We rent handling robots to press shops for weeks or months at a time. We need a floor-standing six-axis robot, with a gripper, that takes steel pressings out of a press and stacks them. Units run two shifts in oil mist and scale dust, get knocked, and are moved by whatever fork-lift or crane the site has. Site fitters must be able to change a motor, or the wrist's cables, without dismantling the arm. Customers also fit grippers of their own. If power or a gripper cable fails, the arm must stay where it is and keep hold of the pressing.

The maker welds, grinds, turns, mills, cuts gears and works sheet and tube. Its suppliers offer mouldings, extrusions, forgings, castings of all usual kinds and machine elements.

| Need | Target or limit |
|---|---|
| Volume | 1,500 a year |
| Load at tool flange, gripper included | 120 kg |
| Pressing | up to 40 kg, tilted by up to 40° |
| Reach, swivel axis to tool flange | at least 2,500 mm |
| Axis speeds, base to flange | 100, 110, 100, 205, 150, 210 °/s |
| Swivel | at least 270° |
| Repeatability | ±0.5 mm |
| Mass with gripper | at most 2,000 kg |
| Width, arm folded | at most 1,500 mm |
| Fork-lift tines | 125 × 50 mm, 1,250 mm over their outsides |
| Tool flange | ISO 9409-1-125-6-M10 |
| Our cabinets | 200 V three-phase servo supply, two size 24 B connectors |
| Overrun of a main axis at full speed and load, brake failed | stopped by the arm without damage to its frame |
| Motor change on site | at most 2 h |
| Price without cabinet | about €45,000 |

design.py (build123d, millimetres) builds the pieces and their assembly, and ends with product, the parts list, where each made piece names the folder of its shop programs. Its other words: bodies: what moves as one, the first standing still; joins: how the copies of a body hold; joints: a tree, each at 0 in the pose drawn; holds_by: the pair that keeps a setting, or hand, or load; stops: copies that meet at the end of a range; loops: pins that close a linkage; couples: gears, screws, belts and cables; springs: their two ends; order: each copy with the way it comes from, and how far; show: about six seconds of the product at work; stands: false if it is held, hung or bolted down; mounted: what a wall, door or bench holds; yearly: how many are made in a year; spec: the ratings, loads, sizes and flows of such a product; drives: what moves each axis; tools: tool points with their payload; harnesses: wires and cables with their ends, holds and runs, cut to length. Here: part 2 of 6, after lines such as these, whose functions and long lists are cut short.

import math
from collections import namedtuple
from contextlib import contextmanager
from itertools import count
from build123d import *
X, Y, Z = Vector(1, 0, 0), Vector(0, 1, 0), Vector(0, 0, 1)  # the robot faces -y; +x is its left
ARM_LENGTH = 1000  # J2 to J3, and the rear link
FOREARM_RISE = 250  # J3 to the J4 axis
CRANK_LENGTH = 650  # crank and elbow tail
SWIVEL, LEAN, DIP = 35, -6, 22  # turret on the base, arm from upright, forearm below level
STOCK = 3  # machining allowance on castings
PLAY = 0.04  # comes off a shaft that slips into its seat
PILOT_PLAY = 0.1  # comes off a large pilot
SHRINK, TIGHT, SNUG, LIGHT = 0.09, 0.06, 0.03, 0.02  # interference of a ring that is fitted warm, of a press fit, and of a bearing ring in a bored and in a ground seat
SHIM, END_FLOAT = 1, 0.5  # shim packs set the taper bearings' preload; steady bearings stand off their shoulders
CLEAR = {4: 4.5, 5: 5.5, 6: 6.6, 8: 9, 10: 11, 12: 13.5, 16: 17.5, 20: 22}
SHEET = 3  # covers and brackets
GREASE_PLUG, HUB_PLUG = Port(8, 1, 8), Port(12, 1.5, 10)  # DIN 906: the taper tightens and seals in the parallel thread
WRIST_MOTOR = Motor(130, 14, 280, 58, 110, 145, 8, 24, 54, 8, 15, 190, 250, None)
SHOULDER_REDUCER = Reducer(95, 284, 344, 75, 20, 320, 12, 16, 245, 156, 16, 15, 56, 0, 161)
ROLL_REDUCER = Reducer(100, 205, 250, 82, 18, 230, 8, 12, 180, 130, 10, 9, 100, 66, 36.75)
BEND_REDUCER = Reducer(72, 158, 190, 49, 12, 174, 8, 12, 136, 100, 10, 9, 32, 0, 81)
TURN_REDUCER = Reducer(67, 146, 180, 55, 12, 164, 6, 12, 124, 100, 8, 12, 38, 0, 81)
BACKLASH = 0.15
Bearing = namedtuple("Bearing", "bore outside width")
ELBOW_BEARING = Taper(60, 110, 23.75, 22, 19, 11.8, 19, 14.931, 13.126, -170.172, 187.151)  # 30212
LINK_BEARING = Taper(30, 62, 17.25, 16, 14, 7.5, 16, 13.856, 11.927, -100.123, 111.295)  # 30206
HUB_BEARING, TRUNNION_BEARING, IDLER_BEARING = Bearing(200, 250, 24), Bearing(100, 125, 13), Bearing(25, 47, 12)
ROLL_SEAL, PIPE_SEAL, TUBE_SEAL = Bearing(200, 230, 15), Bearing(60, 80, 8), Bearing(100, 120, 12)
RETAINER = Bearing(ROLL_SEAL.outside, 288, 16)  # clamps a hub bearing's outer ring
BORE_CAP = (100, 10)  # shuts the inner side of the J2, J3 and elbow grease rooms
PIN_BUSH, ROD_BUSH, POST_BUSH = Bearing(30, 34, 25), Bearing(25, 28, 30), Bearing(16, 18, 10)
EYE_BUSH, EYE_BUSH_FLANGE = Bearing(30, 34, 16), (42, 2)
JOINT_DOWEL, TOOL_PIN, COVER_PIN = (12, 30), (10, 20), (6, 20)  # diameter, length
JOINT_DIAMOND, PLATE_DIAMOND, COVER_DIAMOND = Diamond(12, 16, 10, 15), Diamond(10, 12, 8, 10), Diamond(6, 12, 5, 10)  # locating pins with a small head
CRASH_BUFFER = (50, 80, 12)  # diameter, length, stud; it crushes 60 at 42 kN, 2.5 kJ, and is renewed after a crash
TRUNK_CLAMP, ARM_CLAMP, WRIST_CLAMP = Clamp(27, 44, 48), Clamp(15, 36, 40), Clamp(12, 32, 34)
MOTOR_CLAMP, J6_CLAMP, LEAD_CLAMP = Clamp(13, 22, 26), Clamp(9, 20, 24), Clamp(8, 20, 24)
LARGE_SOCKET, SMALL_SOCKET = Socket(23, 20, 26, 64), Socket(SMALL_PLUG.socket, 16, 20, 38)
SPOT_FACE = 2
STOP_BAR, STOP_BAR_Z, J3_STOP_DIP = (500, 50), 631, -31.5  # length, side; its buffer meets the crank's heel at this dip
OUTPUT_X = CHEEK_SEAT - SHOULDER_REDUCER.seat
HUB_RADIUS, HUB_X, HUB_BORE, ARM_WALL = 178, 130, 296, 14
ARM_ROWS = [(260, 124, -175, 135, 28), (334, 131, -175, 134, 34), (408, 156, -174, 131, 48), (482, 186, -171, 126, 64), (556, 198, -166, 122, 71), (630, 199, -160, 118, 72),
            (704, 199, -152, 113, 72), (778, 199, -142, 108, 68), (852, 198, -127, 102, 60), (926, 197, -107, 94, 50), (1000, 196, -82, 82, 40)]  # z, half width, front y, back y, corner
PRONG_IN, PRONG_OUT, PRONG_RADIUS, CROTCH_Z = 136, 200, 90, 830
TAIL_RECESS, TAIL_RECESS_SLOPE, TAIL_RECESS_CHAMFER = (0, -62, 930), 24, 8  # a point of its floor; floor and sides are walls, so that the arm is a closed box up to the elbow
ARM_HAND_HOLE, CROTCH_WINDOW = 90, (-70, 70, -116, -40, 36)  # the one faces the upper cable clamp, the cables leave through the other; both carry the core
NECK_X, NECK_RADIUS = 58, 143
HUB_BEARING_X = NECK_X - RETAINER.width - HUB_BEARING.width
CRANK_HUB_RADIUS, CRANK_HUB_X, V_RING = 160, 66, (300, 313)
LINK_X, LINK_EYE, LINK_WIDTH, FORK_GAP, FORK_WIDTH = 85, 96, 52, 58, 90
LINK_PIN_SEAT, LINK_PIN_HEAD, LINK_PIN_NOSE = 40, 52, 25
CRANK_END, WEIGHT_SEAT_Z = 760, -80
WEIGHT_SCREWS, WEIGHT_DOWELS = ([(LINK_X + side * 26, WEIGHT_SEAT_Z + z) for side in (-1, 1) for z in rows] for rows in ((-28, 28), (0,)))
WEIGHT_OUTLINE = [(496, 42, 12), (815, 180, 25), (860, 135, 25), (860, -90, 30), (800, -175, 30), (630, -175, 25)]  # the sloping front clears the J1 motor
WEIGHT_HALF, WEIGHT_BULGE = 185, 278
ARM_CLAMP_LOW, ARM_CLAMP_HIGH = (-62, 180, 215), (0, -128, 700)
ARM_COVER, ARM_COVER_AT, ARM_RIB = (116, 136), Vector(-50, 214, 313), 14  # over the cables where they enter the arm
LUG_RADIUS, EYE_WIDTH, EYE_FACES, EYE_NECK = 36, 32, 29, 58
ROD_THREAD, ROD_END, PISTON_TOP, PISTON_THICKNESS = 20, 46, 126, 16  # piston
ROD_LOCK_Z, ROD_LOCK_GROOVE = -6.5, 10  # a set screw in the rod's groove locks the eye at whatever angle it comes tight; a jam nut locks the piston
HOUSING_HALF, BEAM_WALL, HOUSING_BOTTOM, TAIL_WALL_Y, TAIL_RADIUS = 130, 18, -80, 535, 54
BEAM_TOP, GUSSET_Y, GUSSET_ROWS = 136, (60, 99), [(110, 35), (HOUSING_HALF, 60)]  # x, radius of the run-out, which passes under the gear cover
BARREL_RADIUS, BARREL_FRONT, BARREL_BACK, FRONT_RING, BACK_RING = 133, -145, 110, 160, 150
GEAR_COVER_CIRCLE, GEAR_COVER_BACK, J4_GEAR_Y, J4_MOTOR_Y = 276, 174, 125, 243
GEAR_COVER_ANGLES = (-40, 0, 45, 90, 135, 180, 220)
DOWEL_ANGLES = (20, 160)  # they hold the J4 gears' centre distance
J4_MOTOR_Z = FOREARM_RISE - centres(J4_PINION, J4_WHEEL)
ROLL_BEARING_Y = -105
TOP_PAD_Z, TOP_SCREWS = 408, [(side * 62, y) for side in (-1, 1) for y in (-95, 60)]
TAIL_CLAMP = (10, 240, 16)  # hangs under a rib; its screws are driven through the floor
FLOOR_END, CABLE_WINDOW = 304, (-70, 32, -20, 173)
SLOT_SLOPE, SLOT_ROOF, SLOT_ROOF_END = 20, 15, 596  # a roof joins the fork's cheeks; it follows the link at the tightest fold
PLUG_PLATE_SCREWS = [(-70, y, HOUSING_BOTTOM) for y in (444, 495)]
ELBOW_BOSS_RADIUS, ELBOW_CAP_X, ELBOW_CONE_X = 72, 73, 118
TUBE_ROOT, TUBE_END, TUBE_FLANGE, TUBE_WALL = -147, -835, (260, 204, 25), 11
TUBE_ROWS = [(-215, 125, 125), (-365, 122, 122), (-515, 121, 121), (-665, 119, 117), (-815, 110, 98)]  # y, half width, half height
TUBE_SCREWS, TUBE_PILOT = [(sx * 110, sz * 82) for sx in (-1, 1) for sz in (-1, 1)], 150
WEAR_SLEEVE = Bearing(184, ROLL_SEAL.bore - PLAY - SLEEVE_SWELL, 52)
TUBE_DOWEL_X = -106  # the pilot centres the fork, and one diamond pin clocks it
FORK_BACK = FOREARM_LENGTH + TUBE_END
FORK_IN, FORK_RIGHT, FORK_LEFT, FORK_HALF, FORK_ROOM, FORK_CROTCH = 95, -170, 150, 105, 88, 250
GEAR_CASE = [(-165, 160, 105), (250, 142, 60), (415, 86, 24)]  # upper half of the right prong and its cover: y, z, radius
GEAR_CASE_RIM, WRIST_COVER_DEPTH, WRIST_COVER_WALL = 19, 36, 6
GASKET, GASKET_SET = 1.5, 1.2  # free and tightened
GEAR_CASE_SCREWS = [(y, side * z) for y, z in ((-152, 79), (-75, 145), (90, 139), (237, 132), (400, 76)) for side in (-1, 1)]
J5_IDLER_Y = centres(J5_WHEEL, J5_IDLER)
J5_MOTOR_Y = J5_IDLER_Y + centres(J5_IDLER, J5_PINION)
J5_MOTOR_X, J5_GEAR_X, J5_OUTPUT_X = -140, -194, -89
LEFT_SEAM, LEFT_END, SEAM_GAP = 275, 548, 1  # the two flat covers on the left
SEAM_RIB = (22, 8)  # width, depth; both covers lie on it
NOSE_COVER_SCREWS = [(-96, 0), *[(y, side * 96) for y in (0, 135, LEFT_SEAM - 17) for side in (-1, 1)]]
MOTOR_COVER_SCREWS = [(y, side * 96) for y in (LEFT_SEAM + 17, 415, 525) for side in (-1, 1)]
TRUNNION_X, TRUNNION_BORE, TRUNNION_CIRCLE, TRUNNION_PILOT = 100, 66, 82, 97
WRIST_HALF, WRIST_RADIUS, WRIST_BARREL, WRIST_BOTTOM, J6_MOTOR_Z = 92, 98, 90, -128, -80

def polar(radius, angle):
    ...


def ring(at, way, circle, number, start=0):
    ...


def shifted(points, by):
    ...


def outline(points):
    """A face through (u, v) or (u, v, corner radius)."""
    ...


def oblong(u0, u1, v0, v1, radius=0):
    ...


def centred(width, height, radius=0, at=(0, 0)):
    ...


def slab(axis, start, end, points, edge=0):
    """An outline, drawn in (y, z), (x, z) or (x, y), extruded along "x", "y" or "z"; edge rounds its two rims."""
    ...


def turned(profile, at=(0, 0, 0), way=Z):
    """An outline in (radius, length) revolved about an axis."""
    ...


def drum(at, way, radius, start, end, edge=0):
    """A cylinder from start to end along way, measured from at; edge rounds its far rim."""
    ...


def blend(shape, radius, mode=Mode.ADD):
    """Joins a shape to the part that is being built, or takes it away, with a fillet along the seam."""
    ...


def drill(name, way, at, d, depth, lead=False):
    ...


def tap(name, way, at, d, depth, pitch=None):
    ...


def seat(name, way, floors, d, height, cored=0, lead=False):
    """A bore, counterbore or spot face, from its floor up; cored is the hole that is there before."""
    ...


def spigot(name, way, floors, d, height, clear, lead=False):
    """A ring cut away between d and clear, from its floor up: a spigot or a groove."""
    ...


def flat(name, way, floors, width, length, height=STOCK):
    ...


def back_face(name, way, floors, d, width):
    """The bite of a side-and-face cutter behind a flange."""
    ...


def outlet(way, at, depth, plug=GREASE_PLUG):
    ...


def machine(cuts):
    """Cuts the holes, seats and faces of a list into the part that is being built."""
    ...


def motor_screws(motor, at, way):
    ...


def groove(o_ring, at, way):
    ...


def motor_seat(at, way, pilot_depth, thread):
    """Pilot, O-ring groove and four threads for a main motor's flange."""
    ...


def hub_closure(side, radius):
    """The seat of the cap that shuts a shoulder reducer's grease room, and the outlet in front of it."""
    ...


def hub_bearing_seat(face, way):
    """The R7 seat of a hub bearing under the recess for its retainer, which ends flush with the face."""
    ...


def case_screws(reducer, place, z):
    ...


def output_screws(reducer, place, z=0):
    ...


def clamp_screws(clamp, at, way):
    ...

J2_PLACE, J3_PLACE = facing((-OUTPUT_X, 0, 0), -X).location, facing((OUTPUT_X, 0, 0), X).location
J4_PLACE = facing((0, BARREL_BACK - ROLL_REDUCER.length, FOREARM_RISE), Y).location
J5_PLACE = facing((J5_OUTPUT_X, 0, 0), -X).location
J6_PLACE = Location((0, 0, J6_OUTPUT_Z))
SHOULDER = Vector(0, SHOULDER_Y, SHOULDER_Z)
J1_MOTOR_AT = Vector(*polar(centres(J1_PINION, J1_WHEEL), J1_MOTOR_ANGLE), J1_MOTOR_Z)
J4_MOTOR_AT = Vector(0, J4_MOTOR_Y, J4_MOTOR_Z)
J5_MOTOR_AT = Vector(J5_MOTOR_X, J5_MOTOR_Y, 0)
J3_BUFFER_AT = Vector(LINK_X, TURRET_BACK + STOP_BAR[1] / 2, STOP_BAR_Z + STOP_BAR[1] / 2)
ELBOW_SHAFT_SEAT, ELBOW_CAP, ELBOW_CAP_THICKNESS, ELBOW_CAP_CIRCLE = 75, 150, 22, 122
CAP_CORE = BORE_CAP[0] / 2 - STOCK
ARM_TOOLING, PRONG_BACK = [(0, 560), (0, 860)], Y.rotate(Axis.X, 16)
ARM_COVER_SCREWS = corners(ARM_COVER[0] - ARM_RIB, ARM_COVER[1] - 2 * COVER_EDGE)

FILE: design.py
ARM_CUTS = [
    seat("reducer register", -X, [(-OUTPUT_X, 0, 0)], SHOULDER_REDUCER.carrier, 5, 2 * CAP_CORE, lead=True),
    *hub_closure(-1, HUB_RADIUS),
    groove("Hub", X * -OUTPUT_X, -X),
    seat("neck face", X, [(NECK_X, 0, 0)], 324, STOCK, RETAINER.outside - 2 * STOCK),
    *hub_bearing_seat(X * NECK_X, X),
    *[cut for side in (-1, 1) for cut in (
        seat("elbow face", X * side, [(side * PRONG_OUT, 0, ARM_LENGTH)], 2 * PRONG_RADIUS + 4, STOCK, ELBOW_SHAFT_SEAT - 2 * STOCK),
        seat("elbow bore", X * side, [(side * (PRONG_IN - 1), 0, ARM_LENGTH)], ELBOW_SHAFT_SEAT, PRONG_OUT - PRONG_IN + 1, ELBOW_SHAFT_SEAT - 2 * STOCK, lead=True),
        tap("elbow shaft screws", X * side, ring((side * PRONG_OUT, 0, ARM_LENGTH), X * side, ELBOW_CAP_CIRCLE, 6), 10, 28))],
    *[drill("clamping holes", X * side, [(side * PRONG_OUT, y, z) for y, z in ARM_TOOLING], 8, 72) for side in (-1, 1)],  # through both walls of a prong
    tap("reducer screws", -X, output_screws(SHOULDER_REDUCER, J2_PLACE), 16, 36),
    tap("cable cover", Y, [ARM_COVER_AT + (x, 0, z) for x, z in ARM_COVER_SCREWS], 6, 16),
    tap("clip threads", -Y, [(34, -172, 472)], 6, 8), tap("clip threads", PRONG_BACK, [Vector(-168, 0, ARM_LENGTH) + PRONG_BACK * PRONG_RADIUS], 8, 12),
    tap("lower cable clamp", Y, clamp_screws(ARM_CLAMP, ARM_CLAMP_LOW, Y), 6, 16),
    tap("upper cable clamp", Y, clamp_screws(ARM_CLAMP, ARM_CLAMP_HIGH, Y), 6, 16)]


def arm_body(wall=0):
    """The lower arm's skin; with a wall, the room in it."""
    with BuildPart() as body:
        for z, half, front, back, corner in ARM_ROWS:
            with BuildSketch(Plane.XY.offset(z)):
                with Locations((0, (front + back) / 2)):
                    RectangleRounded(2 * (half - wall), back - front - 2 * wall, corner - wall)
        loft()
        extrude(body.faces().sort_by(Axis.Z)[0], ARM_ROWS[0][0])
    return body.part


def crank_recess(wall=0):
    """Room for the crank behind the arm's left side when the arm folds back."""
    return slab("x", 34 - wall, 260, [(-68 - wall, 0), (152 - wall, 600), (260, 600), (260, 0)])


def tail_recess(wall=0):
    """Room for the elbow's tail in the arm's back when the forearm rises."""
    half, corner = PRONG_IN + wall, TAIL_RECESS_CHAMFER + wall / 2
    side = [(half - corner, -wall), (half, corner - wall), (half, 400)]
    return Pos(TAIL_RECESS) * Rot(TAIL_RECESS_SLOPE, 0, 0) * slab("z", -500, 200, side + [(-x, y) for x, y in side[::-1]])


def arm_crotch(wall=0):
    """Room for the elbow housing between the prongs."""
    half, floor, corner = PRONG_IN + wall, CROTCH_Z - wall, 50 + wall
    return slab("y", -250, 250, [(-half, 1100), (-half, floor, corner), (half, floor, corner), (half, 1100)])


def arm_casting():
    clear, bore, recess, ledge = CRANK_HUB_RADIUS + 6, HUB_BEARING.outside / 2 - STOCK, RETAINER.outside / 2 - STOCK, NECK_X - RETAINER.width + STOCK
    with BuildPart() as room:
        add(arm_body(ARM_WALL))
        add(slab("x", -250, 250, oblong(-250, 250, 115, 975)), mode=Mode.INTERSECT)
        add(slab("x", -24, 24, [(-140, 150), (-215, 242, 8), (-210, 286, 8), (-140, 312)], 6))
        add(drum((0, 40, 320), -X, 28, 90, 180, 16))
        add([crank_recess(ARM_WALL), tail_recess(ARM_WALL), arm_crotch(ARM_WALL)], mode=Mode.SUBTRACT)
        add([drum((0, 0, 0), X, HUB_RADIUS + 4, -250, 250), slab("x", -ARM_WALL, 200, oblong(60, 250, 0, 200 + ARM_WALL)), drum((0, 0, ARM_LENGTH), X, 72, -250, 250)], mode=Mode.SUBTRACT)
    with BuildPart() as arm:
        add(arm_body())
        blend(turned([(0, -HUB_X), (HUB_RADIUS, -HUB_X, 10), (HUB_RADIUS, 126, 10), (0, 126)], way=X), 12)
        gap = slab("x", 0, 200, [polar(-20, 200), polar(300, 200), (0, -400), (300, -100), (300, 200), (100, 200), (10, 20)])
        add(gap.fillet(22, gap.edges().sort_by_distance((0, *polar(140, 200)))[:1]), mode=Mode.SUBTRACT)  # leaves the lip over the crank's hub
        add(crank_recess(), mode=Mode.SUBTRACT)
        add(drum((0, 0, 0), X, clear, 0, 200), mode=Mode.SUBTRACT)
        add(turned([(0, -1), (160, -1), (NECK_RADIUS, 8, 10), (NECK_RADIUS, 28, 20), (158, 40, 6), (158, NECK_X + STOCK), (0, NECK_X + STOCK)], way=X))  # neck toward the crank
        blend(slab("x", -42, 42, [(-150, 124), (-234, 236, 14), (-226, 300, 14), (-150, 330)], 12), 14)  # meets the front buffer
        blend(drum((0, 40, 320), -X, 46, 110, 202, 30), 10)  # meets the rear buffer
        for side in (-1, 1):
            blend(drum((0, 0, ARM_LENGTH), X * side, PRONG_RADIUS, PRONG_IN - 2, PRONG_OUT + STOCK, 8), 6)
        blend(arm_crotch(), 6, Mode.SUBTRACT)
        x, y, z = ARM_CLAMP_LOW
        add(slab("x", x - 32, x + 32, [(110, z - 70), (y, z - 18, 5), (y, z + 18, 5), (110, z + 50)]))
        (width, height), (x, y, z) = ARM_COVER, ARM_COVER_AT
        add([slab("x", x + side * width / 2, x + side * (width / 2 - ARM_RIB), [(110, z - height / 2), (y, z - height / 2), (y, z + height / 2), (y - 26, z + height / 2, 10), (110, z + 185)]) for side in (-1, 1)])
        add(room.part, mode=Mode.SUBTRACT)
        x, y, z = ARM_CLAMP_HIGH
        add(slab("y", y - 16, y, oblong(x - 32, x + 32, z - 16, z + 16, 10)))
        add([tail_recess(), drum((x, 0, z), Y, ARM_HAND_HOLE / 2, -20, 120), slab("z", CROTCH_Z - ARM_WALL - 4, CROTCH_Z + 4, oblong(*CROTCH_WINDOW))], mode=Mode.SUBTRACT)
        add(slab("y", 80, 200, oblong(-92, -8, 335, 470, 30)), mode=Mode.SUBTRACT)  # cable window
        add(turned([(0, -HUB_X), (HUB_BORE / 2, -HUB_X), (HUB_BORE / 2, -OUTPUT_X - 5, 4), (CAP_CORE, -OUTPUT_X - 5), (CAP_CORE, -38, 6), (94, -38, 6), (106, -64, 6), (158, -64, 14), (158, -22, 14),
                    (117, -22, 14), (117, HUB_BEARING_X + STOCK),
                    (bore, HUB_BEARING_X + STOCK), (bore, ledge), (recess, ledge), (recess, 70), (0, 70)], way=X), mode=Mode.SUBTRACT)
        add(drum((0, 0, ARM_LENGTH), X, ELBOW_SHAFT_SEAT / 2 - STOCK, -250, 250), mode=Mode.SUBTRACT)
    return arm.part


def make_lower_arm():
    with BuildPart() as arm:
        add(arm_casting())
        machine(ARM_CUTS)
    return arm.part


LINK_OUT, LINK_IN = LINK_X + FORK_WIDTH / 2, LINK_X - FORK_WIDTH / 2
LINK_PIN_BORE = [seat("link pin face", X, [(LINK_OUT - SPOT_FACE, CRANK_LENGTH, 0)], LINK_PIN_HEAD + 4, SPOT_FACE, LINK_PIN_SEAT - 2 * STOCK),
                 seat("link pin bore", X, [(LINK_IN - 1, CRANK_LENGTH, 0)], LINK_PIN_SEAT, FORK_WIDTH + 1 - SPOT_FACE, LINK_PIN_SEAT - 2 * STOCK, lead=True)]
CRANK_TOOLING = [(LINK_OUT, y, -100) for y in (260, 690)]
CRANK_CUTS = [
    seat("reducer register", X, [(OUTPUT_X, 0, 0)], SHOULDER_REDUCER.carrier, 5, 2 * CAP_CORE, lead=True),
    *hub_closure(1, CRANK_HUB_RADIUS),
    groove("Hub", X * OUTPUT_X, X),
    *LINK_PIN_BORE,
    spigot("bearing seat", -X, [(HUB_BEARING_X + HUB_BEARING.width + END_FLOAT, 0, 0)], HUB_BEARING.bore - PLAY, HUB_BEARING.width + END_FLOAT - 1, 246, lead=True),
    spigot("V-ring seat", -X, [(CRANK_HUB_X, 0, 0)], V_RING[0], 6, V_RING[0] + 44),
    drill("clamping holes", X, CRANK_TOOLING, 8, FORK_WIDTH + 1),
    tap("reducer screws", X, output_screws(SHOULDER_REDUCER, J3_PLACE), 16, 36),
    flat("counterweight seat", Y, [(LINK_X, CRANK_END, WEIGHT_SEAT_Z)], FORK_WIDTH + 10, 110),
    drill("counterweight dowels", Y, [(x, CRANK_END, z) for x, z in WEIGHT_DOWELS], JOINT_DOWEL[0], JOINT_DIAMOND.sunk),
    tap("counterweight screws", Y, [(x, CRANK_END, z) for x, z in WEIGHT_SCREWS], 16, 37)]


def crank_casting():
    heel = [tuple((J3_BUFFER_AT + Vector(0, y, CRASH_BUFFER[1]) - SHOULDER).rotate(Axis.X, -J3_STOP_DIP))[1:] for y in (-34, 50)]
    with BuildPart() as crank:
        add(slab("x", LINK_IN, LINK_OUT, [(100, 54), (CRANK_LENGTH + 54, 54, 53), (CRANK_LENGTH + 54, -30, 10), (CRANK_END + STOCK, -30, 8), (CRANK_END + STOCK, -130, 8), (100, -130)], 5))
        blend(slab("x", LINK_X - 30, LINK_X + 30, [(270, -120), (*heel[0], 8), heel[1]]), 6)  # meets the J3 buffer
        add(drum((0, 0, 0), X, 186, 0, CRANK_HUB_X + 2), mode=Mode.SUBTRACT)
        add(turned([(0, HUB_BEARING_X + 1), (103, HUB_BEARING_X + 1), (103, HUB_BEARING_X + 21), (108, HUB_BEARING_X + 21), (108, 60), (V_RING[0] / 2 + STOCK, 60), (V_RING[0] / 2 + STOCK, CRANK_HUB_X - STOCK),
                    (CRANK_HUB_RADIUS, CRANK_HUB_X - STOCK), (CRANK_HUB_RADIUS, HUB_X + 1, 4), (0, HUB_X + 1)], way=X))
        add(turned([(0, 0), (CAP_CORE, 0), (CAP_CORE, OUTPUT_X + 5), (HUB_BORE / 2 - 2, OUTPUT_X + 5, 3), (HUB_BORE / 2 - 2, 140), (0, 140)], way=X), mode=Mode.SUBTRACT)
        add(slab("x", LINK_X - FORK_GAP / 2, LINK_X + FORK_GAP / 2, [(200, 60), (200, -84, 20), (CRANK_END - 40, -84, 20), (CRANK_END - 40, 60)]), mode=Mode.SUBTRACT)  # the link swings in here
        add(drum((0, CRANK_LENGTH, 0), X, LINK_PIN_SEAT / 2 - STOCK, 0, 140), mode=Mode.SUBTRACT)
    return crank.part


def make_crank():
    with BuildPart() as crank:
        add(crank_casting())
        machine(CRANK_CUTS)
    return crank.part


WEIGHT_GRIP, WEIGHT_PAD, WEIGHT_SLOT = 56, (86, 92), (LINK_IN - 22, LINK_OUT + 12)
# At 160 kg the weight balances the bare forearm. The foundry pours iron up to 60 thick: one stout core, a part of the slot's, leaves such walls all round
CORE_END = [(690, -5), (782, 36), (782, -62), (762, -90), (712, -90)]
CORE_NECK = [(650, 2), (800, 62), (800, -76), (774, -110), (696, -104)]
CORE_BELLY = [(584, 32), (802, 118), (802, -76), (772, -118), (704, -118)]
WEIGHT_CORE = [(-220, CORE_END), (-170, CORE_NECK), (-138, CORE_BELLY), (-32, CORE_BELLY), (-24, CORE_NECK), (170, CORE_NECK), (220, CORE_END)]  # x, outline in y and z
WEIGHT_BOSSES, WEIGHT_FOOT_BOSS = [(778, 30), (778, -28)], (660, -152)
WEIGHT_HEADS = [(x, CRANK_END + WEIGHT_GRIP, z) for x, z in WEIGHT_SCREWS]
WEIGHT_CUTS = [
    flat("crank seat", -Y, [(LINK_X, CRANK_END, 0)], 98, 264),
    seat("spot faces", Y, WEIGHT_HEADS, 28, STOCK),
    drill("crank screws", Y, WEIGHT_HEADS, CLEAR[16], WEIGHT_GRIP + 1),
    *[drill("crank dowels", Y, [(x, CRANK_END + WEIGHT_GRIP + STOCK, z)], d, WEIGHT_GRIP + STOCK + 2) for (x, z), d in zip(WEIGHT_DOWELS, (JOINT_DOWEL[0], JOINT_DIAMOND.head))],
    *[tap("threads for added weights", X * side, [(side * (WEIGHT_BULGE + 6), y, z) for y, z in WEIGHT_BOSSES], 12, 24) for side in (-1, 1)],
    *[tap("lifting threads", X * side, [(side * (WEIGHT_HALF + 30), *WEIGHT_FOOT_BOSS)], 12, 24) for side in (-1, 1)]]


def counterweight_casting():
    root = Plane.YZ.offset(WEIGHT_HALF - 15) * outline([(560, 20, 20), (810, 130, 25), (848, 90, 25), (848, -85, 25), (795, -160, 25), (645, -160, 20)])
    crown = Plane.YZ.offset(WEIGHT_BULGE) * outline([(680, 10, 20), (790, 72, 25), (825, 45, 25), (825, -70, 25), (785, -128, 25), (715, -128, 20)])
    with BuildPart() as bulge:
        loft([root, crown])
        fillet(bulge.edges().group_by(Axis.X)[-1], 12)
        add([drum((0, y, z), X, 20, WEIGHT_BULGE - 5, WEIGHT_BULGE + 6, 3) for y, z in WEIGHT_BOSSES])
    with BuildPart() as core:
        loft([Plane.YZ.offset(x) * outline([(y, z, 15) for y, z in points]) for x, points in WEIGHT_CORE], ruled=True)
        add(slab("x", *WEIGHT_SLOT, oblong(400, 900, -200, 200)), mode=Mode.SUBTRACT)
    with BuildPart() as weight:
        add(slab("x", -WEIGHT_HALF, WEIGHT_HALF, WEIGHT_OUTLINE, 9))
        blend([bulge.part, bulge.part.mirror(Plane.YZ)], 12)
        blend(slab("x", *WEIGHT_SLOT, [(400, -138), (CRANK_END + 2, -138), (CRANK_END + 2, -8), (900, 42), (900, 250), (400, 250)]), 6, Mode.SUBTRACT)  # slot for crank and link
        blend(slab("y", CRANK_END + WEIGHT_GRIP + STOCK, 900, centred(FORK_WIDTH, 92, 16, (LINK_X, WEIGHT_SEAT_Z))), 4, Mode.SUBTRACT)
        add(slab("y", CRANK_END - STOCK, CRANK_END + 4, centred(*WEIGHT_PAD, 12, (LINK_X, WEIGHT_SEAT_Z))))
        add([drum((0, *WEIGHT_FOOT_BOSS), X * side, 16, WEIGHT_HALF - 20, WEIGHT_HALF + 30, 3) for side in (-1, 1)])
        add(Rot(37, 0, 0) * drum(J1_MOTOR_AT - SHOULDER, Z, 102, 0, 600), mode=Mode.SUBTRACT)  # clears the J1 motor while the J3 buffer crushes
        add(core.part, mode=Mode.SUBTRACT)
    return weight.part


def make_counterweight():
    with BuildPart() as weight:
        add(counterweight_casting())
        machine(WEIGHT_CUTS)
    return weight.part


LINK_STACK = 19  # from the link's middle to the back of each inner ring
LINK_SHOULDER = LINK_STACK - LINK_BEARING.width
LINK_CUTS = [seat("bearing seats", X * side, [(side * LINK_SHOULDER, 0, z) for z in (0, ARM_LENGTH)], LINK_BEARING.outside - SNUG, LINK_WIDTH / 2 - LINK_SHOULDER, 54, lead=True) for side in (-1, 1)]
LINK_NIPPLES = [(0, LINK_EYE / 2, z) for z in (0, ARM_LENGTH)]  # grease goes in between the bearings and out under the seals' lips
LINK_PORTS = [drill("grease ways", Y, LINK_NIPPLES, 3, 22), tap("grease nipples", Y, LINK_NIPPLES, 6, 8)]
LINK_WEB = 16
LINK_TOOLING = [drill("clamping holes", X, [(LINK_WEB / 2, 0, z) for z in (110, ARM_LENGTH - 110)], 8, LINK_WEB + 1)]


def link_casting():
    with BuildPart() as link:
        add(slab("z", 0, ARM_LENGTH, oblong(-21, 21, -34, 34, 8)))
        for z in (0, ARM_LENGTH):
            blend(turned([(0, -LINK_WIDTH / 2), (LINK_EYE / 2, -LINK_WIDTH / 2, 1.5), (LINK_EYE / 2, LINK_WIDTH / 2, 1.5), (0, LINK_WIDTH / 2)], (0, 0, z), X), 12)
            add(drum((0, 0, z), X, 27, -30, 30), mode=Mode.SUBTRACT)
        for side in (-1, 1):  # flutes make an I section
            add(slab("x", side * LINK_WEB / 2, side * 40, oblong(-20, 20, 80, ARM_LENGTH - 80, 18), 6), mode=Mode.SUBTRACT)
    return link.part


def make_rear_link():
    with BuildPart() as link:
        add(link_casting())
        machine(LINK_CUTS + LINK_TOOLING + LINK_PORTS)
    return link.part


ROLL_AXIS = Vector(0, 0, FOREARM_RISE)
GEAR_COVER_SCREWS, GEAR_COVER_DOWELS = ([ROLL_AXIS + Vector(x, BARREL_BACK, z) for x, z in (polar(GEAR_COVER_CIRCLE / 2, angle) for angle in angles)] for angles in (GEAR_COVER_ANGLES, DOWEL_ANGLES))
GUARD_SCREWS = [(x, TAIL_WALL_Y, z) for x in (-45, 10) for z in (-50, 10)]
CLIP_PADS, CLIP_HOLES, TAIL_BOSS = [(-134, 262), (134, 262), (-124, 380)], (14, 66), (-108, 496, 17)
TAIL_PAD = (HOUSING_HALF - 7, 493, HOUSING_BOTTOM)
SIDE_PAD_X, SIDE_BOSS_X, SIDE_PAD_HOLES = 137, 141, [(y, FOREARM_RISE + z) for y in (-74, 56) for z in (-66, 66)]
J4_OUTLET = (SIDE_PAD_X, -9, FOREARM_RISE)
ELBOW_SEAT_X, ELBOW_BOSS_X = ELBOW_CONE_X - ELBOW_BEARING.width, HOUSING_HALF + 2
ELBOW_NIPPLES = [(side * (ELBOW_SEAT_X + ELBOW_CAP_X + BORE_CAP[1]) / 2, 0, -ELBOW_BOSS_RADIUS) for side in (-1, 1)]  # between cap and bearing

HOUSING_CUTS = [
    seat("front face", -Y, [ROLL_AXIS + Y * BARREL_FRONT], 2 * FRONT_RING + 4, STOCK, RETAINER.outside - 2 * STOCK),
    *hub_bearing_seat(ROLL_AXIS + Y * BARREL_FRONT, -Y),
    seat("gear cover face", Y, [ROLL_AXIS + Y * BARREL_BACK], 2 * BACK_RING + 2, STOCK, ROLL_REDUCER.flange - 2 * STOCK),
    seat("pinion lobe face", Y, [(0, BARREL_BACK, J4_MOTOR_Z)], 116, STOCK),
    seat("reducer seat", Y, [ROLL_AXIS + Y * (BARREL_BACK - ROLL_REDUCER.rim)], ROLL_REDUCER.flange + 1, ROLL_REDUCER.rim, ROLL_REDUCER.body - 2 * STOCK, lead=True),
    seat("reducer pilot", Y, [ROLL_AXIS + Y * 59], ROLL_REDUCER.body, 33, ROLL_REDUCER.body - 2 * STOCK, lead=True),
    *[seat("elbow bearing seat", X * side, [(side * ELBOW_SEAT_X, 0, 0)], ELBOW_BEARING.outside - TIGHT, ELBOW_BOSS_X - ELBOW_SEAT_X, ELBOW_BEARING.outside - 2 * STOCK, lead=True) for side in (-1, 1)],
    *[seat("cap seat", X * side, [(side * ELBOW_CAP_X, 0, 0)], BORE_CAP[0], ELBOW_SEAT_X - ELBOW_CAP_X, 2 * CAP_CORE, lead=True) for side in (-1, 1)],
    tap("elbow nipples", -Z, ELBOW_NIPPLES, 6, 25),
    *LINK_PIN_BORE,
    drill("gear cover dowels", Y, GEAR_COVER_DOWELS, COVER_PIN[0], COVER_DIAMOND.sunk),
    outlet(X, [J4_OUTLET], 23),
    tap("reducer screws", Y, case_screws(ROLL_REDUCER, J4_PLACE, ROLL_REDUCER.seat), 8, 20),
    tap("gear cover screws", Y, GEAR_COVER_SCREWS, 8, 18),
    tap("guard screws", Y, GUARD_SCREWS, 6, 21),
    tap("top bracket", Z, [(x, y, TOP_PAD_Z) for x, y in TOP_SCREWS], 8, 16),
    drill("driver holes", -Z, clamp_screws(ARM_CLAMP, (*TAIL_CLAMP[:2], HOUSING_BOTTOM), -Z), 14, 18),
    tap("cable clamp", -Z, clamp_screws(ARM_CLAMP, TAIL_CLAMP, -Z), 6, 19),
    *[tap("clip threads", X * math.copysign(1, x), [(x, y, z) for z in CLIP_HOLES], 8, 28) for x, y in CLIP_PADS],
    tap("tail boss", -X, [TAIL_BOSS], 8, 14),
    tap("tail pad", -Z, [TAIL_PAD], 6, 14),
    tap("plug plate", -Z, shifted(PLUG_PLATE_SCREWS, Z * SHEET), 6, 20),
    *[tap("middle threads", X * side, [(side * SIDE_PAD_X, J4_OUTLET[1], z) for y, z in SIDE_PAD_HOLES[:2]], 8, 14) for side in (-1, 1)],
    *[tap("equipment threads", X * side, [(side * SIDE_BOSS_X, y, z) for y, z in SIDE_PAD_HOLES], 10, 16) for side in (-1, 1)]]


def housing_tail():
    """The two side beams, which run back to the fork for the link."""
    half, wall, end = HOUSING_HALF, BEAM_WALL, CRANK_LENGTH + TAIL_RADIUS
    floor, cheek = HOUSING_BOTTOM + 1, LINK_X - FORK_GAP / 2
    ridge = floor + (SLOT_ROOF_END - FLOOR_END) * math.tan(math.radians(SLOT_SLOPE))
    with BuildPart() as tail:
        add(slab("x", -half, half, [(-132, BEAM_TOP, 10), (-132, 30, 40), (-80, HOUSING_BOTTOM, 70), (TAIL_WALL_Y + 10, HOUSING_BOTTOM, 40), (end, -TAIL_RADIUS, 50), (end, TAIL_RADIUS, 50),
                                    (TAIL_WALL_Y - 20, TAIL_RADIUS, 60), (260, BEAM_TOP, 60)], 7))
        blend(slab("z", -100, 150, [(-half - 10, 260), (-half, 300), (-94, TAIL_WALL_Y), (LINK_IN, TAIL_WALL_Y), (LINK_IN, 720), (-half - 10, 720)]), 5, Mode.SUBTRACT)
        add(slab("z", -100, 150, [(wall - half, -116, 10), (wall - half, 302, 60), (wall - 98, TAIL_WALL_Y - wall, 10), (LINK_IN + wall, TAIL_WALL_Y - wall), (LINK_IN + wall, 720),
                                  (half - wall, 720), (half - wall, -116, 10)]), mode=Mode.SUBTRACT)
        blend(slab("y", -150, -60, oblong(-78, 78, -120, 48, 25)), 5, Mode.SUBTRACT)  # the cables come up through here
        add(slab("y", -150, -100, oblong(wall - half, half - wall, -120, 16, 6)), mode=Mode.SUBTRACT)
        add(slab("y", 440, 720, [(-38, 47), (38, 47), (100, 109), (-100, 109)]), mode=Mode.SUBTRACT)  # under the J4 motor
        add(slab("z", -100, 150, centred(FORK_GAP, 400, 6, (LINK_X, CRANK_LENGTH))), mode=Mode.SUBTRACT)  # fork for the link
        add(slab("x", LINK_IN, cheek, [(CABLE_WINDOW[3], floor), (TAIL_WALL_Y - 2, floor), (TAIL_WALL_Y - 2, 44), (470, 44, 60), (CABLE_WINDOW[3], floor + 10)]))  # the inner cheek runs on to the floor
        add(slab("x", cheek - 2, half - 12, [(FLOOR_END - 10, floor), (FLOOR_END, floor), (SLOT_ROOF_END, ridge, 3), (SLOT_ROOF_END, ridge + SLOT_ROOF, 3), (TAIL_WALL_Y - wall, ridge + SLOT_ROOF, 6),
                                             (TAIL_WALL_Y - wall, 14, 10), (FLOOR_END - 10, floor + SLOT_ROOF - 3)]))
    return tail.part


def beam_gusset():
    """Leads a beam's top edge into the barrel's back ring."""
    (front, back), foot = GUSSET_Y, BEAM_TOP - 8
    with BuildPart() as gusset:
        loft([Plane.YZ.offset(x) * outline([(front - 30, foot), (front - 30, BEAM_TOP), (front, BEAM_TOP, 25), (front, BEAM_TOP + r + 5), (back, BEAM_TOP + r + 5), (back, BEAM_TOP, r),
                                            (back + r + 5, BEAM_TOP), (back + r + 5, foot)]) for x, r in GUSSET_ROWS], ruled=True)
    return gusset.part


def housing_casting():
    front, back, recess = BARREL_FRONT - STOCK, BARREL_BACK + STOCK, RETAINER.outside / 2 - STOCK
    with BuildPart() as housing:
        add(turned([(0, front), (FRONT_RING, front), (FRONT_RING, -118, 8), (BARREL_RADIUS, -92, 20), (BARREL_RADIUS, 66, 14), (BACK_RING, 82, 5), (BACK_RING, back), (0, back)], ROLL_AXIS, Y))
        add(housing_tail())
        add(slab("y", -128, 78, [(-120, 104), (120, 104), (120, 132), (104, 200), (-104, 200), (-120, 132)]))  # saddle under the barrel
        add(drum((0, 0, J4_MOTOR_Z), Y, 56, back, 70, 12))
        add(slab("z", HOUSING_BOTTOM + 1, HOUSING_BOTTOM + 16, oblong(-118, 118, 20, FLOOR_END)) - slab("z", -100, 0, oblong(*CABLE_WINDOW, 20)))  # floor
        x, y, z = TAIL_CLAMP
        add(slab("z", z, z + 16, oblong(-118, 118, y - 13, y + 13)))
        x, y, z = PLUG_PLATE_SCREWS[0]
        add(slab("z", z + SHEET, z + SHEET + 16, [(x - 30, y - 11), (x + 12, y - 11, 8), (x + 12, TAIL_WALL_Y - 10), (x - 16, TAIL_WALL_Y - 10)]))
        x, y, z = TAIL_PAD
        add(slab("z", z, z + 22, oblong(x - 10, x + 10, y - 75, y + 28, 6)))
        add([slab("x", x - math.copysign(14, x), x, oblong(y - 13, y + 13, CLIP_HOLES[0] - 14, CLIP_HOLES[1] + 14, 12)) for x, y in CLIP_PADS])
        add(drum(TAIL_BOSS, -X, 15, -16, 0, 2))
        for side in (-1, 1):
            add(drum((0, 0, 0), X * side, ELBOW_BOSS_RADIUS, ELBOW_CAP_X - STOCK, ELBOW_BOSS_X))
            blend(slab("x", side * 90, side * SIDE_PAD_X, oblong(-90, 72, FOREARM_RISE - 82, FOREARM_RISE + 82, 14), 4), 6)
            add(slab("x", side * 120, side * (HOUSING_HALF + 3), oblong(-70, 190, 94, 126, 5)))  # name pad
            add(slab("x", side * 120, side * (HOUSING_HALF + 3), oblong(94, 130, -22, 22, 10)))  # pad for the zero mark
            add([drum((0, y, z), X * side, 10, SIDE_PAD_X - 6, SIDE_BOSS_X, 1.5) for y, z in SIDE_PAD_HOLES])
        add([beam_gusset(), beam_gusset().mirror(Plane.YZ)])
        for y in {y for x, y in TOP_SCREWS}:
            blend(slab("z", FOREARM_RISE + 80, TOP_PAD_Z, oblong(-80, 80, y - 15, y + 15, 12)), 6)
        add(turned([(0, front), (recess, front), (recess, front + RETAINER.width), (122, front + RETAINER.width), (122, ROLL_BEARING_Y - STOCK), (117, ROLL_BEARING_Y - STOCK), (117, 60, 10), (ROLL_REDUCER.body / 2 - STOCK, 60),
                    (ROLL_REDUCER.body / 2 - STOCK, 95), (122, 95), (122, back), (0, back)], ROLL_AXIS, Y), mode=Mode.SUBTRACT)
        add(drum((0, 0, 0), X, CAP_CORE, -140, 140), mode=Mode.SUBTRACT)
        add([drum((0, 0, 0), X * side, ELBOW_BEARING.outside / 2 - STOCK, ELBOW_SEAT_X + STOCK, 140) for side in (-1, 1)], mode=Mode.SUBTRACT)
        add(drum((0, CRANK_LENGTH, 0), X, LINK_PIN_SEAT / 2 - STOCK, 0, 140), mode=Mode.SUBTRACT)
    return housing.part


def make_elbow_housing():
    with BuildPart() as housing:
        add(housing_casting())
        machine(HOUSING_CUTS)
    return housing.part


GEAR_COVER_GRIP = 15
PIPE_CLAMP = (0, 226, FOREARM_RISE - WRIST_CLAMP.height / 2)
GEAR_COVER_CUTS = [
    seat("joint face", -Y, [ROLL_AXIS + Y * BARREL_BACK], 2 * BACK_RING + 40, STOCK, 244),
    flat("motor face", Y, [J4_MOTOR_AT], 192, 196),
    *motor_seat(J4_MOTOR_AT, Y, 6, 34),
    seat("seal seat", -Y, [ROLL_AXIS + Y * (GEAR_COVER_BACK - 3)], PIPE_SEAL.outside, 9, 66, lead=True),
    drill("cover screws", -Y, GEAR_COVER_SCREWS, CLEAR[8], GEAR_COVER_GRIP + 1),
    *[drill("dowels", -Y, [at], d, GEAR_COVER_GRIP + 2) for at, d in zip(GEAR_COVER_DOWELS, (COVER_PIN[0], COVER_DIAMOND.head))],
    tap("cable clamp", Z, clamp_screws(WRIST_CLAMP, PIPE_CLAMP, Z), 6, 16),
    tap("grease inlet", Y, [ROLL_AXIS + Vector(0, GEAR_COVER_BACK, 68)], 6, 16)]


def gear_cover_casting():
    face, rim, pinion = BARREL_BACK - STOCK, BARREL_BACK + GEAR_COVER_GRIP, (0, 0, J4_MOTOR_Z)
    with BuildPart() as cover:
        add(turned([(0, face), (BACK_RING, face), (BACK_RING, rim, 3), (130, rim), (128, 138, 8), (100, 146, 10), (96, GEAR_COVER_BACK, 14), (0, GEAR_COVER_BACK)], ROLL_AXIS, Y))
        blend(turned([(0, face), (56, face), (56, 190, 20), (70, 216), (0, 216)], pinion, Y), 4)
        add(slab("y", 214, J4_MOTOR_Y + STOCK, oblong(-89, 89, J4_MOTOR_Z - 89, PIPE_CLAMP[2], 18)))
        add([Pos(ROLL_AXIS) * Rot(0, 45 * k + 22.5, 0) * slab("x", -5, 5, [(120, 88), (170, 88), (140, 126, 6), (120, 126)]) for k in range(-2, 2)])  # ribs
        add(turned([(0, face), (123, face), (123, 123, 3), (88, 132, 4), (86, GEAR_COVER_BACK - 12, 6), (33, GEAR_COVER_BACK - 12), (33, 180), (0, 180)], ROLL_AXIS, Y), mode=Mode.SUBTRACT)
        add(turned([(0, face), (42, face), (42, 200), (54, 222), (54, 250), (0, 250)], pinion, Y), mode=Mode.SUBTRACT)
    return cover.part


def make_gear_cover():
    with BuildPart() as cover:
        add(gear_cover_casting())
        machine(GEAR_COVER_CUTS)
    return cover.part


TUBE_HUB_Y = BARREL_BACK - ROLL_REDUCER.length
PIPE_DEPTH, CABLE_PIPE_BORE, CABLE_PIPE_LENGTH, TUBE_THROAT = 30, 50, 200, 52
PIPE_FOOT = ROLL_AXIS + Y * (TUBE_HUB_Y + 5 - PIPE_DEPTH)
CABLE_GUIDE, GUIDE_COLLAR = Bearing(36, TUBE_THROAT - 2, 32), (56, 4)  # lines the cast throat; the pipe traps its collar
TUBE_CUTS = [
    spigot("hub face and pilot", Y, [ROLL_AXIS + Y * TUBE_HUB_Y], ROLL_REDUCER.sun + 2 - PILOT_PLAY, 5, 170, lead=True),
    spigot("sleeve seat", Y, [ROLL_AXIS + Y * TUBE_ROOT], WEAR_SLEEVE.bore + SHRINK, WEAR_SLEEVE.width, 256, lead=True),
    seat("cable pipe seat", Y, [PIPE_FOOT], PIPE_SEAL.bore, PIPE_DEPTH, TUBE_THROAT, lead=True),
    seat("cable guide seat", Y, [PIPE_FOOT - Y * GUIDE_COLLAR[1]], *GUIDE_COLLAR, TUBE_THROAT),
    spigot("fork face and pilot", -Y, [ROLL_AXIS + Y * TUBE_END], TUBE_PILOT - PILOT_PLAY, 6, 324, lead=True),
    back_face("washer seats", -Y, [ROLL_AXIS + Vector(1.25 * x, TUBE_END + TUBE_FLANGE[2] + 8, 1.25 * z) for x, z in TUBE_SCREWS], 100, 8),
    drill("fork dowel", -Y, [ROLL_AXIS + Vector(TUBE_DOWEL_X, TUBE_END, 0)], JOINT_DIAMOND.shank, JOINT_DIAMOND.sunk),
    drill("fork screws", -Y, [ROLL_AXIS + Vector(x, TUBE_END, z) for x, z in TUBE_SCREWS], CLEAR[16], TUBE_FLANGE[2] + 1),
    drill("clamping holes", Y, [ROLL_AXIS + Vector(x, TUBE_ROOT, z) for x, z in TUBE_SCREWS], 8, 28),
    tap("reducer screws", Y, output_screws(ROLL_REDUCER, J4_PLACE), 10, 25)]


def tube_body(wall=0):
    with BuildPart() as body:
        for y, wide, high in TUBE_ROWS:
            with BuildSketch(Plane((0, y, FOREARM_RISE), x_dir=X, z_dir=Y)):
                Ellipse(wide - wall, high - wall)
        loft()
    return body.part


def tube_flat(wall=0):
    """The underside is flattened where it comes down on the lower arm."""
    z = FOREARM_RISE - 104 + wall
    return slab("x", -150, 150, [(-380, z - 30), (-460, z, 120), (-670, z, 120), (-750, z - 30)])


def tube_casting():
    (width, height, thick), (start, radius, _), journal = TUBE_FLANGE, TUBE_ROWS[0], WEAR_SLEEVE.bore / 2 + STOCK
    with BuildPart() as tube:
        add(tube_body())
        blend(tube_flat(), 20, Mode.SUBTRACT)
        add(turned([(0, start), (radius, start), (radius + 1, -168, 22), (152, -160, 4), (152, TUBE_ROOT - 1), (126, TUBE_ROOT - 1), (124, TUBE_ROOT + STOCK),
                    (journal, TUBE_ROOT + STOCK), (journal, TUBE_ROOT + WEAR_SLEEVE.width), (79, TUBE_ROOT + WEAR_SLEEVE.width, 4),
                    (79, TUBE_HUB_Y + STOCK), (54, TUBE_HUB_Y + STOCK), (54, TUBE_HUB_Y + 5), (0, TUBE_HUB_Y + 5)], ROLL_AXIS, Y))
        blend(slab("y", TUBE_END - STOCK, TUBE_END + thick + SPOT_FACE, oblong(-width / 2, width / 2, FOREARM_RISE - height / 2, FOREARM_RISE + height / 2, 30)), 3)
        add(drum(ROLL_AXIS, Y, TUBE_PILOT / 2 + STOCK, TUBE_END - 6, TUBE_END))
        add(tube_body(TUBE_WALL) - tube_flat(TUBE_WALL), mode=Mode.SUBTRACT)
        add(turned([(0, start), (radius - TUBE_WALL, start), (radius - TUBE_WALL, -185, 20), (76, -160, 10), (76, -120, 10), (63, -107, 10), (63, -50, 15), (TUBE_THROAT / 2, -28), (TUBE_THROAT / 2, 20), (0, 20)], ROLL_AXIS, Y), mode=Mode.SUBTRACT)
        add(drum(ROLL_AXIS, Y, 64, TUBE_END - 10, TUBE_END + 40), mode=Mode.SUBTRACT)
    return tube.part


def make_forearm_tube():
    with BuildPart() as tube:
        add(tube_casting())
        machine(TUBE_CUTS)
    return tube.part


def gear_case(inset=0):
    upper = [(y - math.copysign(inset, y) * (k != 1), z - inset, max(radius - inset, 6)) for k, (y, z, radius) in enumerate(GEAR_CASE)]
    return [*upper, *[(y, -z, radius) for y, z, radius in upper[::-1]]]


J5_CASE_X = J5_OUTPUT_X - BEND_REDUCER.seat
FORK_CLAMP = (-WRIST_CLAMP.height / 2, 522, 0)
FORK_THREAD = (SPOT_FACE - TUBE_FLANGE[0] / 2, FORK_CLAMP[1], 0)
FORK_CUTS = [
    flat("tube face", Y, [(10, FORK_BACK, 0)], 300, 224),
    seat("tube register", Y, [(0, FORK_BACK - 7, 0)], TUBE_PILOT, 7, 128, lead=True),
    flat("gear cover face", -X, [(FORK_RIGHT, 125, 0)], 600, 340),
    seat("reducer seat", -X, [(J5_CASE_X, 0, 0)], 220, STOCK, BEND_REDUCER.body - 2 * STOCK),
    seat("reducer pilot", -X, [(1 - FORK_IN, 0, 0)], BEND_REDUCER.body, -J5_CASE_X - FORK_IN + 1, BEND_REDUCER.body - 2 * STOCK, lead=True),
    spigot("idler shoulder", -X, [(FORK_RIGHT + 6, J5_IDLER_Y, 0)], 32, 6, 76),
    seat("idler axle seat", -X, [(FORK_RIGHT + 16, J5_IDLER_Y, 0)], IDLER_BEARING.bore, 16, lead=True),
    seat("motor pilot", -X, [J5_MOTOR_AT + X * 4], WRIST_MOTOR.pilot, J5_MOTOR_X + 4 - FORK_RIGHT, WRIST_MOTOR.pilot - 2 * STOCK),
    flat("left cover face", X, [(FORK_LEFT, 226, 0)], 690, 230),
    flat("motor face", X, [J5_MOTOR_AT], WRIST_MOTOR.frame, WRIST_MOTOR.frame),
    seat("trunnion bearing seat", X, [(TRUNNION_X, 0, 0)], TRUNNION_BEARING.outside - TIGHT, 14, 117, lead=True),
    drill("tube dowel", Y, [(TUBE_DOWEL_X, FORK_BACK, 0)], JOINT_DIAMOND.head, JOINT_DIAMOND.proud + 2),
    tap("tube screws", Y, [(x, FORK_BACK, z) for x, z in TUBE_SCREWS], 16, 36),
    tap("reducer screws", -X, case_screws(BEND_REDUCER, J5_PLACE, BEND_REDUCER.seat), 8, 21),
    tap("idler screw", -X, [(FORK_RIGHT + 16, J5_IDLER_Y, 0)], 10, 24),
    tap("gear cover screws", -X, [(FORK_RIGHT, y, z) for y, z in GEAR_CASE_SCREWS], 6, 14),
    tap("motor screws", X, motor_screws(WRIST_MOTOR, J5_MOTOR_AT, X), 8, 21),
    tap("left cover screws", X, [(FORK_LEFT, y, z) for y, z in NOSE_COVER_SCREWS + MOTOR_COVER_SCREWS], 6, 15),
    tap("cable clamp", X, [Vector(FORK_CLAMP) + Z * side * WRIST_CLAMP.span / 2 for side in (-1, 1)], 6, 16),
    seat("spot faces", -X, [FORK_THREAD], 18, SPOT_FACE), tap("equipment thread", -X, [FORK_THREAD], 8, 12)]


def fork_casting():
    right, left, half = FORK_RIGHT - STOCK, FORK_LEFT + STOCK, FORK_HALF
    with BuildPart() as tray:  # gear room
        add(slab("x", right, -FORK_IN - 10, gear_case(GEAR_CASE_RIM)))
        add(slab("x", J5_MOTOR_X - 18, -90, oblong(FORK_CROTCH + 4, 450, -100, 100)), mode=Mode.SUBTRACT)
        add(drum((0, 0, 0), -X, 104, 90, STOCK - J5_CASE_X), mode=Mode.SUBTRACT)
        add(drum((0, J5_IDLER_Y, 0), -X, 28, 90, 180), mode=Mode.SUBTRACT)
        add([drum(at, -X, 11, 0, 29, 3) for at in motor_screws(WRIST_MOTOR, J5_MOTOR_AT, X) if at.Y < J5_MOTOR_Y], mode=Mode.SUBTRACT)  # bosses keep the motor's threads blind
    with BuildPart() as fork:
        add(slab("x", right - 20, -FORK_IN, gear_case(), 12))
        add(slab("x", right - 30, right, oblong(-200, 450, -200, 200)), mode=Mode.SUBTRACT)
        blend(slab("y", FORK_CROTCH, FORK_BACK + STOCK, oblong(-TUBE_FLANGE[0] / 2, TUBE_FLANGE[0] / 2, -TUBE_FLANGE[1] / 2, TUBE_FLANGE[1] / 2, 30)), 12)
        add(slab("z", -72, 72, [(-120, 380), (-162, 380), (-162, 436, 20), (-120, 500)], 6))  # swells out to the gear case
        blend(slab("x", FORK_IN, left + 20, [(-half, -half, half - 1), (LEFT_END + 4, -half, 14), (LEFT_END + 4, half, 14), (-half, half, half - 1)], 10), 12)
        add(slab("x", left, left + 30, oblong(-200, 600, -200, 200)), mode=Mode.SUBTRACT)
        add(tray.part, mode=Mode.SUBTRACT)
        add(slab("x", -116, left, oblong(FORK_CROTCH + 14, 536, -FORK_ROOM, FORK_ROOM, 22)), mode=Mode.SUBTRACT)  # motor room
        add(slab("x", J5_MOTOR_X - 2, 0, oblong(J5_MOTOR_Y - 68, J5_MOTOR_Y + 68, -67, 67, 10)), mode=Mode.SUBTRACT)
        add(slab("x", J5_MOTOR_X - 2, J5_MOTOR_X + STOCK, centred(WRIST_MOTOR.frame - 2, WRIST_MOTOR.frame - 2, 26, (J5_MOTOR_Y, 0))))
        add(slab("x", TRUNNION_X + 14, left, [(-FORK_ROOM, -FORK_ROOM, FORK_ROOM - 1), (300, -FORK_ROOM), (300, FORK_ROOM), (-FORK_ROOM, FORK_ROOM, FORK_ROOM - 1)]), mode=Mode.SUBTRACT)  # cable way
        add(slab("x", FORK_LEFT - SEAM_RIB[1], left, centred(SEAM_RIB[0], 2 * FORK_ROOM + 4, at=(LEFT_SEAM, 0))))
        add(drum((0, 0, 0), Y, 64, 520, 580), mode=Mode.SUBTRACT)
        add(slab("x", -120, FORK_CLAMP[0], oblong(FORK_CLAMP[1] - 10, FORK_CLAMP[1] + 10, -27, 27, 8)))
        add([drum((0.95 * x, 0, 0.95 * z), Y, 20, 540, 516, 6) for x, z in TUBE_SCREWS])
        add(drum((0, 0, 0), -X, BEND_REDUCER.body / 2 - STOCK, 0, 180), mode=Mode.SUBTRACT)
        add(drum((0, J5_MOTOR_Y, 0), -X, WRIST_MOTOR.pilot / 2 - STOCK, 100, 180), mode=Mode.SUBTRACT)
        add(drum((0, 0, 0), X, 58.5, 0, 130), mode=Mode.SUBTRACT)
    return fork.part


def make_wrist_fork():
    with BuildPart() as fork:
        add(fork_casting())
        machine(FORK_CUTS)
    return fork.part


WRIST_COVER_FACE, WRIST_COVER_X, WRIST_COVER_GRIP = FORK_RIGHT - GASKET_SET, FORK_RIGHT - WRIST_COVER_DEPTH, 23
WRIST_COVER_PORTS = [(WRIST_COVER_X + SPOT_FACE, y, z) for y, z in ((0, -86), (0, 86), (J5_MOTOR_Y, 0))]
WRIST_COVER_CUTS = [
    flat("joint face", X, [(WRIST_COVER_FACE, 125, 0)], 600, 340),
    seat("counterbores", -X, [(FORK_RIGHT - WRIST_COVER_GRIP, y, z) for y, z in GEAR_CASE_SCREWS], 12, WRIST_COVER_DEPTH - WRIST_COVER_GRIP),
    drill("cover screws", -X, [(FORK_RIGHT - WRIST_COVER_GRIP, y, z) for y, z in GEAR_CASE_SCREWS], CLEAR[6], WRIST_COVER_GRIP + 1),
    tap("puller threads", -X, [(WRIST_COVER_X, 258, side * 128) for side in (-1, 1)], 8, 16),
    seat("spot faces", -X, WRIST_COVER_PORTS, 18, SPOT_FACE),
    tap("grease ports", -X, WRIST_COVER_PORTS, GREASE_PLUG.d, GREASE_PLUG.length + 3, GREASE_PLUG.pitch)]


def wrist_cover_casting():
    with BuildPart() as cover:
        add(slab("x", WRIST_COVER_X, WRIST_COVER_FACE + STOCK, gear_case()))
        fillet(cover.edges().group_by(Axis.X)[0], 12)
        add(slab("x", WRIST_COVER_X + WRIST_COVER_WALL, FORK_RIGHT + 20, gear_case(GEAR_CASE_RIM), 3), mode=Mode.SUBTRACT)
        add(drum((FORK_RIGHT, J5_MOTOR_Y, 0), -X, 51, -STOCK, WRIST_COVER_DEPTH - WRIST_COVER_WALL - 3, 2), mode=Mode.SUBTRACT)  # room for the pinion
        add([drum(at, X, 12, 0, GREASE_PLUG.length, 2) for at in WRIST_COVER_PORTS])
    return cover.part


def make_wrist_cover():
    with BuildPart() as cover:
        add(wrist_cover_casting())
        machine(WRIST_COVER_CUTS)
    return cover.part


TRUNNION_SEAT_X = WRIST_HALF - 3
J6_CLAMP_AT = (68, 111, -J6_CLAMP.height / 2)
TOOL_SOCKET_AT, TOOL_LUG = Vector(-72, 106, -60), 12  # the gripper's lead starts on the wrist body, and so crosses J6 alone
J6_INLET, J5_DRAIN_X, J5_DRAIN = (0, WRIST_BARREL, -114), -78, Y.rotate(Axis.X, DIP - 180 / BEND_REDUCER.out_count)  # J5's grease leaves behind its reducer, between two screws
J5_OUTLET = X * J5_DRAIN_X + J5_DRAIN * WRIST_RADIUS
TRUNNION_SCREWS = ring((TRUNNION_SEAT_X, 0, 0), X, TRUNNION_CIRCLE, 4, 45)
WRIST_CUTS = [
    spigot("reducer face and pilot", -Z, [(0, 0, WRIST_BOTTOM)], 140 - PILOT_PLAY, 4, 2 * WRIST_BARREL + 6, lead=True),
    seat("motor pilot", -Z, [(0, 0, J6_MOTOR_Z + 4)], WRIST_MOTOR.pilot, 22, WRIST_MOTOR.pilot - 2 * STOCK),
    seat("reducer register", -X, [(J5_OUTPUT_X, 0, 0)], BEND_REDUCER.carrier, 3, lead=True),
    seat("trunnion register", X, [(TRUNNION_SEAT_X, 0, 0)], TRUNNION_PILOT, 3, TRUNNION_BORE, lead=True),
    groove("Turn", Z * WRIST_BOTTOM, -Z), groove("Bend", X * J5_OUTPUT_X, -X),
    flat("motor face", Z, [Z * J6_MOTOR_Z], WRIST_MOTOR.frame, WRIST_MOTOR.frame),
    tap("grease inlet", Y, [J6_INLET], 6, 29),
    drill("grease sump", -X, [X * J5_OUTPUT_X], 10, J5_DRAIN_X - J5_OUTPUT_X + 3), drill("grease way", J5_DRAIN, [J5_OUTLET], 7, WRIST_RADIUS - 3), outlet(J5_DRAIN, [J5_OUTLET], 12),
    drill("tool socket", -Z, [TOOL_SOCKET_AT], SMALL_SOCKET.thread + 0.5, TOOL_LUG + 1),
    *[drill("clamping holes", X * side, [(side * WRIST_HALF, y, -32) for y in (-80, 80)], 8, 78) for side in (-1, 1)],
    tap("J6 reducer screws", -Z, case_screws(TURN_REDUCER, J6_PLACE, TURN_REDUCER.length), 6, 15),
    tap("motor screws", Z, motor_screws(WRIST_MOTOR, (0, 0, J6_MOTOR_Z), Z), 8, 19),
    tap("J5 reducer screws", -X, output_screws(BEND_REDUCER, Rot(DIP, 0, 0) * J5_PLACE), 10, 26),
    tap("cable clamp", Z, clamp_screws(J6_CLAMP, J6_CLAMP_AT, Z), 6, 13),
    tap("trunnion screws", X, TRUNNION_SCREWS, 6, 14)]


def wrist_body_casting():
    pocket, pad = WRIST_MOTOR.frame / 2 + 2, WRIST_MOTOR.frame / 2 - 1
    with BuildPart() as body:
        add(turned([(0, -WRIST_HALF), (WRIST_RADIUS, -WRIST_HALF, 8), (WRIST_RADIUS, WRIST_HALF, 8), (0, WRIST_HALF)], way=X))
        blend(turned([(0, WRIST_BOTTOM - 4), (73, WRIST_BOTTOM - 4), (73, WRIST_BOTTOM - STOCK), (WRIST_BARREL, WRIST_BOTTOM - STOCK), (WRIST_BARREL, -92, 30), (70, -40), (0, -40)]), 10)
        add(slab("z", J6_MOTOR_Z - 16, -40, oblong(-pocket - 6, pocket + 6, -pocket - 6, pocket + 6, 20), 10))
        add(slab("y", -120, 120, [(-8, -66, 5), (8, -66, 5), (pocket + 4, 62), (pocket + 4, 120), (-pocket - 4, 120), (-pocket - 4, 62)]), mode=Mode.SUBTRACT)
        add(slab("z", J6_MOTOR_Z - 2, 120, oblong(-pocket, pocket, -pocket, pocket, 14)), mode=Mode.SUBTRACT)
        add(slab("z", J6_MOTOR_Z - 2, J6_MOTOR_Z + STOCK, oblong(-pad, pad, -pad, pad, 26)))
        add(turned([(0, -140), (64, -140), (64, J6_MOTOR_Z - 18, 5), (WRIST_MOTOR.pilot / 2 - STOCK, J6_MOTOR_Z - 18), (WRIST_MOTOR.pilot / 2 - STOCK, 0), (0, 0)]), mode=Mode.SUBTRACT)
        add(drum((0, 0, 0), X, TRUNNION_BORE / 2, 0, 100), mode=Mode.SUBTRACT)
        add(slab("y", 0, 120, oblong(0, 80, -18, 20, 8)), mode=Mode.SUBTRACT)  # cable way
        x, y, z = J6_CLAMP_AT
        add(slab("x", x - 20, x + 20, [(84, z), (y + 11, z, 3), (y + 11, z - 20, 6), (76, z - 44)]))
        x, y, z = TOOL_SOCKET_AT
        add(slab("z", z, z + TOOL_LUG, [(x - 15, 70), (x + 15, 70), (x + 15, y + 15, 14), (x - 15, y + 15, 14)]))
    return body.part


def make_wrist_body():
    with BuildPart() as body:
        add(wrist_body_casting())
        machine(WRIST_CUTS)
    return body.part


ROD_EYE_CUTS = [
    *[seat("thrust face", X * side, [X * side * EYE_FACES / 2], EYE_BUSH_FLANGE[0] + 4, (EYE_WIDTH - EYE_FACES) / 2, EYE_BUSH.outside - 2 * STOCK) for side in (-1, 1)],
    seat("bush seat", X, [X * (-EYE_WIDTH / 2 - 0.5)], EYE_BUSH.outside, (EYE_WIDTH + EYE_FACES) / 2 + 0.5, EYE_BUSH.outside - 2 * STOCK, lead=True),
    tap("rod thread", Z, [(0, 0, EYE_NECK)], ROD_THREAD, 30),
    tap("set screw", Y, [(0, 18, EYE_NECK + ROD_LOCK_Z)], 6, 11)]


def rod_eye_casting():
    with BuildPart() as eye:
        add(slab("x", -EYE_WIDTH / 2, EYE_WIDTH / 2, [(-20, -42, 5), (20, -42, 5), (40, -22, 5), (40, 36, 5), (18, 44, 5), (18, EYE_NECK), (-18, EYE_NECK), (-18, 44, 5), (-40, 36, 5), (-40, -22, 5)]))
        add(drum((0, 0, 0), X, PIN_BUSH.outside / 2 - STOCK, -20, 20), mode=Mode.SUBTRACT)
    return eye.part


def make_rod_eye():
    with BuildPart() as eye:
        add(rod_eye_casting())
        machine(ROD_EYE_CUTS)
    return eye.part

# ================================================================ gears
def toothed(gear):
    """The section of a rim with involute teeth, one tooth on +x."""
    pitch, pressure = gear.module * gear.teeth / 2, math.radians(20)
    base, root, tip = pitch * math.cos(pressure), pitch - 1.25 * gear.module, pitch + gear.module
    involute = lambda angle: math.tan(angle) - angle
    half = lambda r: math.degrees((math.pi * gear.module / 2 - BACKLASH) / (2 * pitch) + involute(pressure) - involute(math.acos(min(base / r, 1))))
    foot, step = max(base, root), 360 / gear.teeth
    with BuildLine() as tooth:
        for side in (-1, 1):
            ThreePointArc(*[polar(r, side * half(r)) for r in (foot, 0.55 * foot + 0.45 * tip, tip)])
            if foot > root:
                Line(polar(root, side * half(foot)), polar(foot, side * half(foot)))
        Line(polar(tip, -half(tip)), polar(tip, half(tip)))
        Line(polar(root, half(foot)), polar(root, step - half(foot)))
    return Face(Wire([edge.rotate(Axis.Z, k * step) for k in range(gear.teeth) for edge in tooth.edges()]), [Wire.make_circle(root - 1)])


def tip(gear):
    return gear.module * (gear.teeth + 2)


def keyway(motor, start=-1):
    return slab("z", start, 200, oblong(0, motor.key_top + 0.3, -motor.key / 2, motor.key / 2))
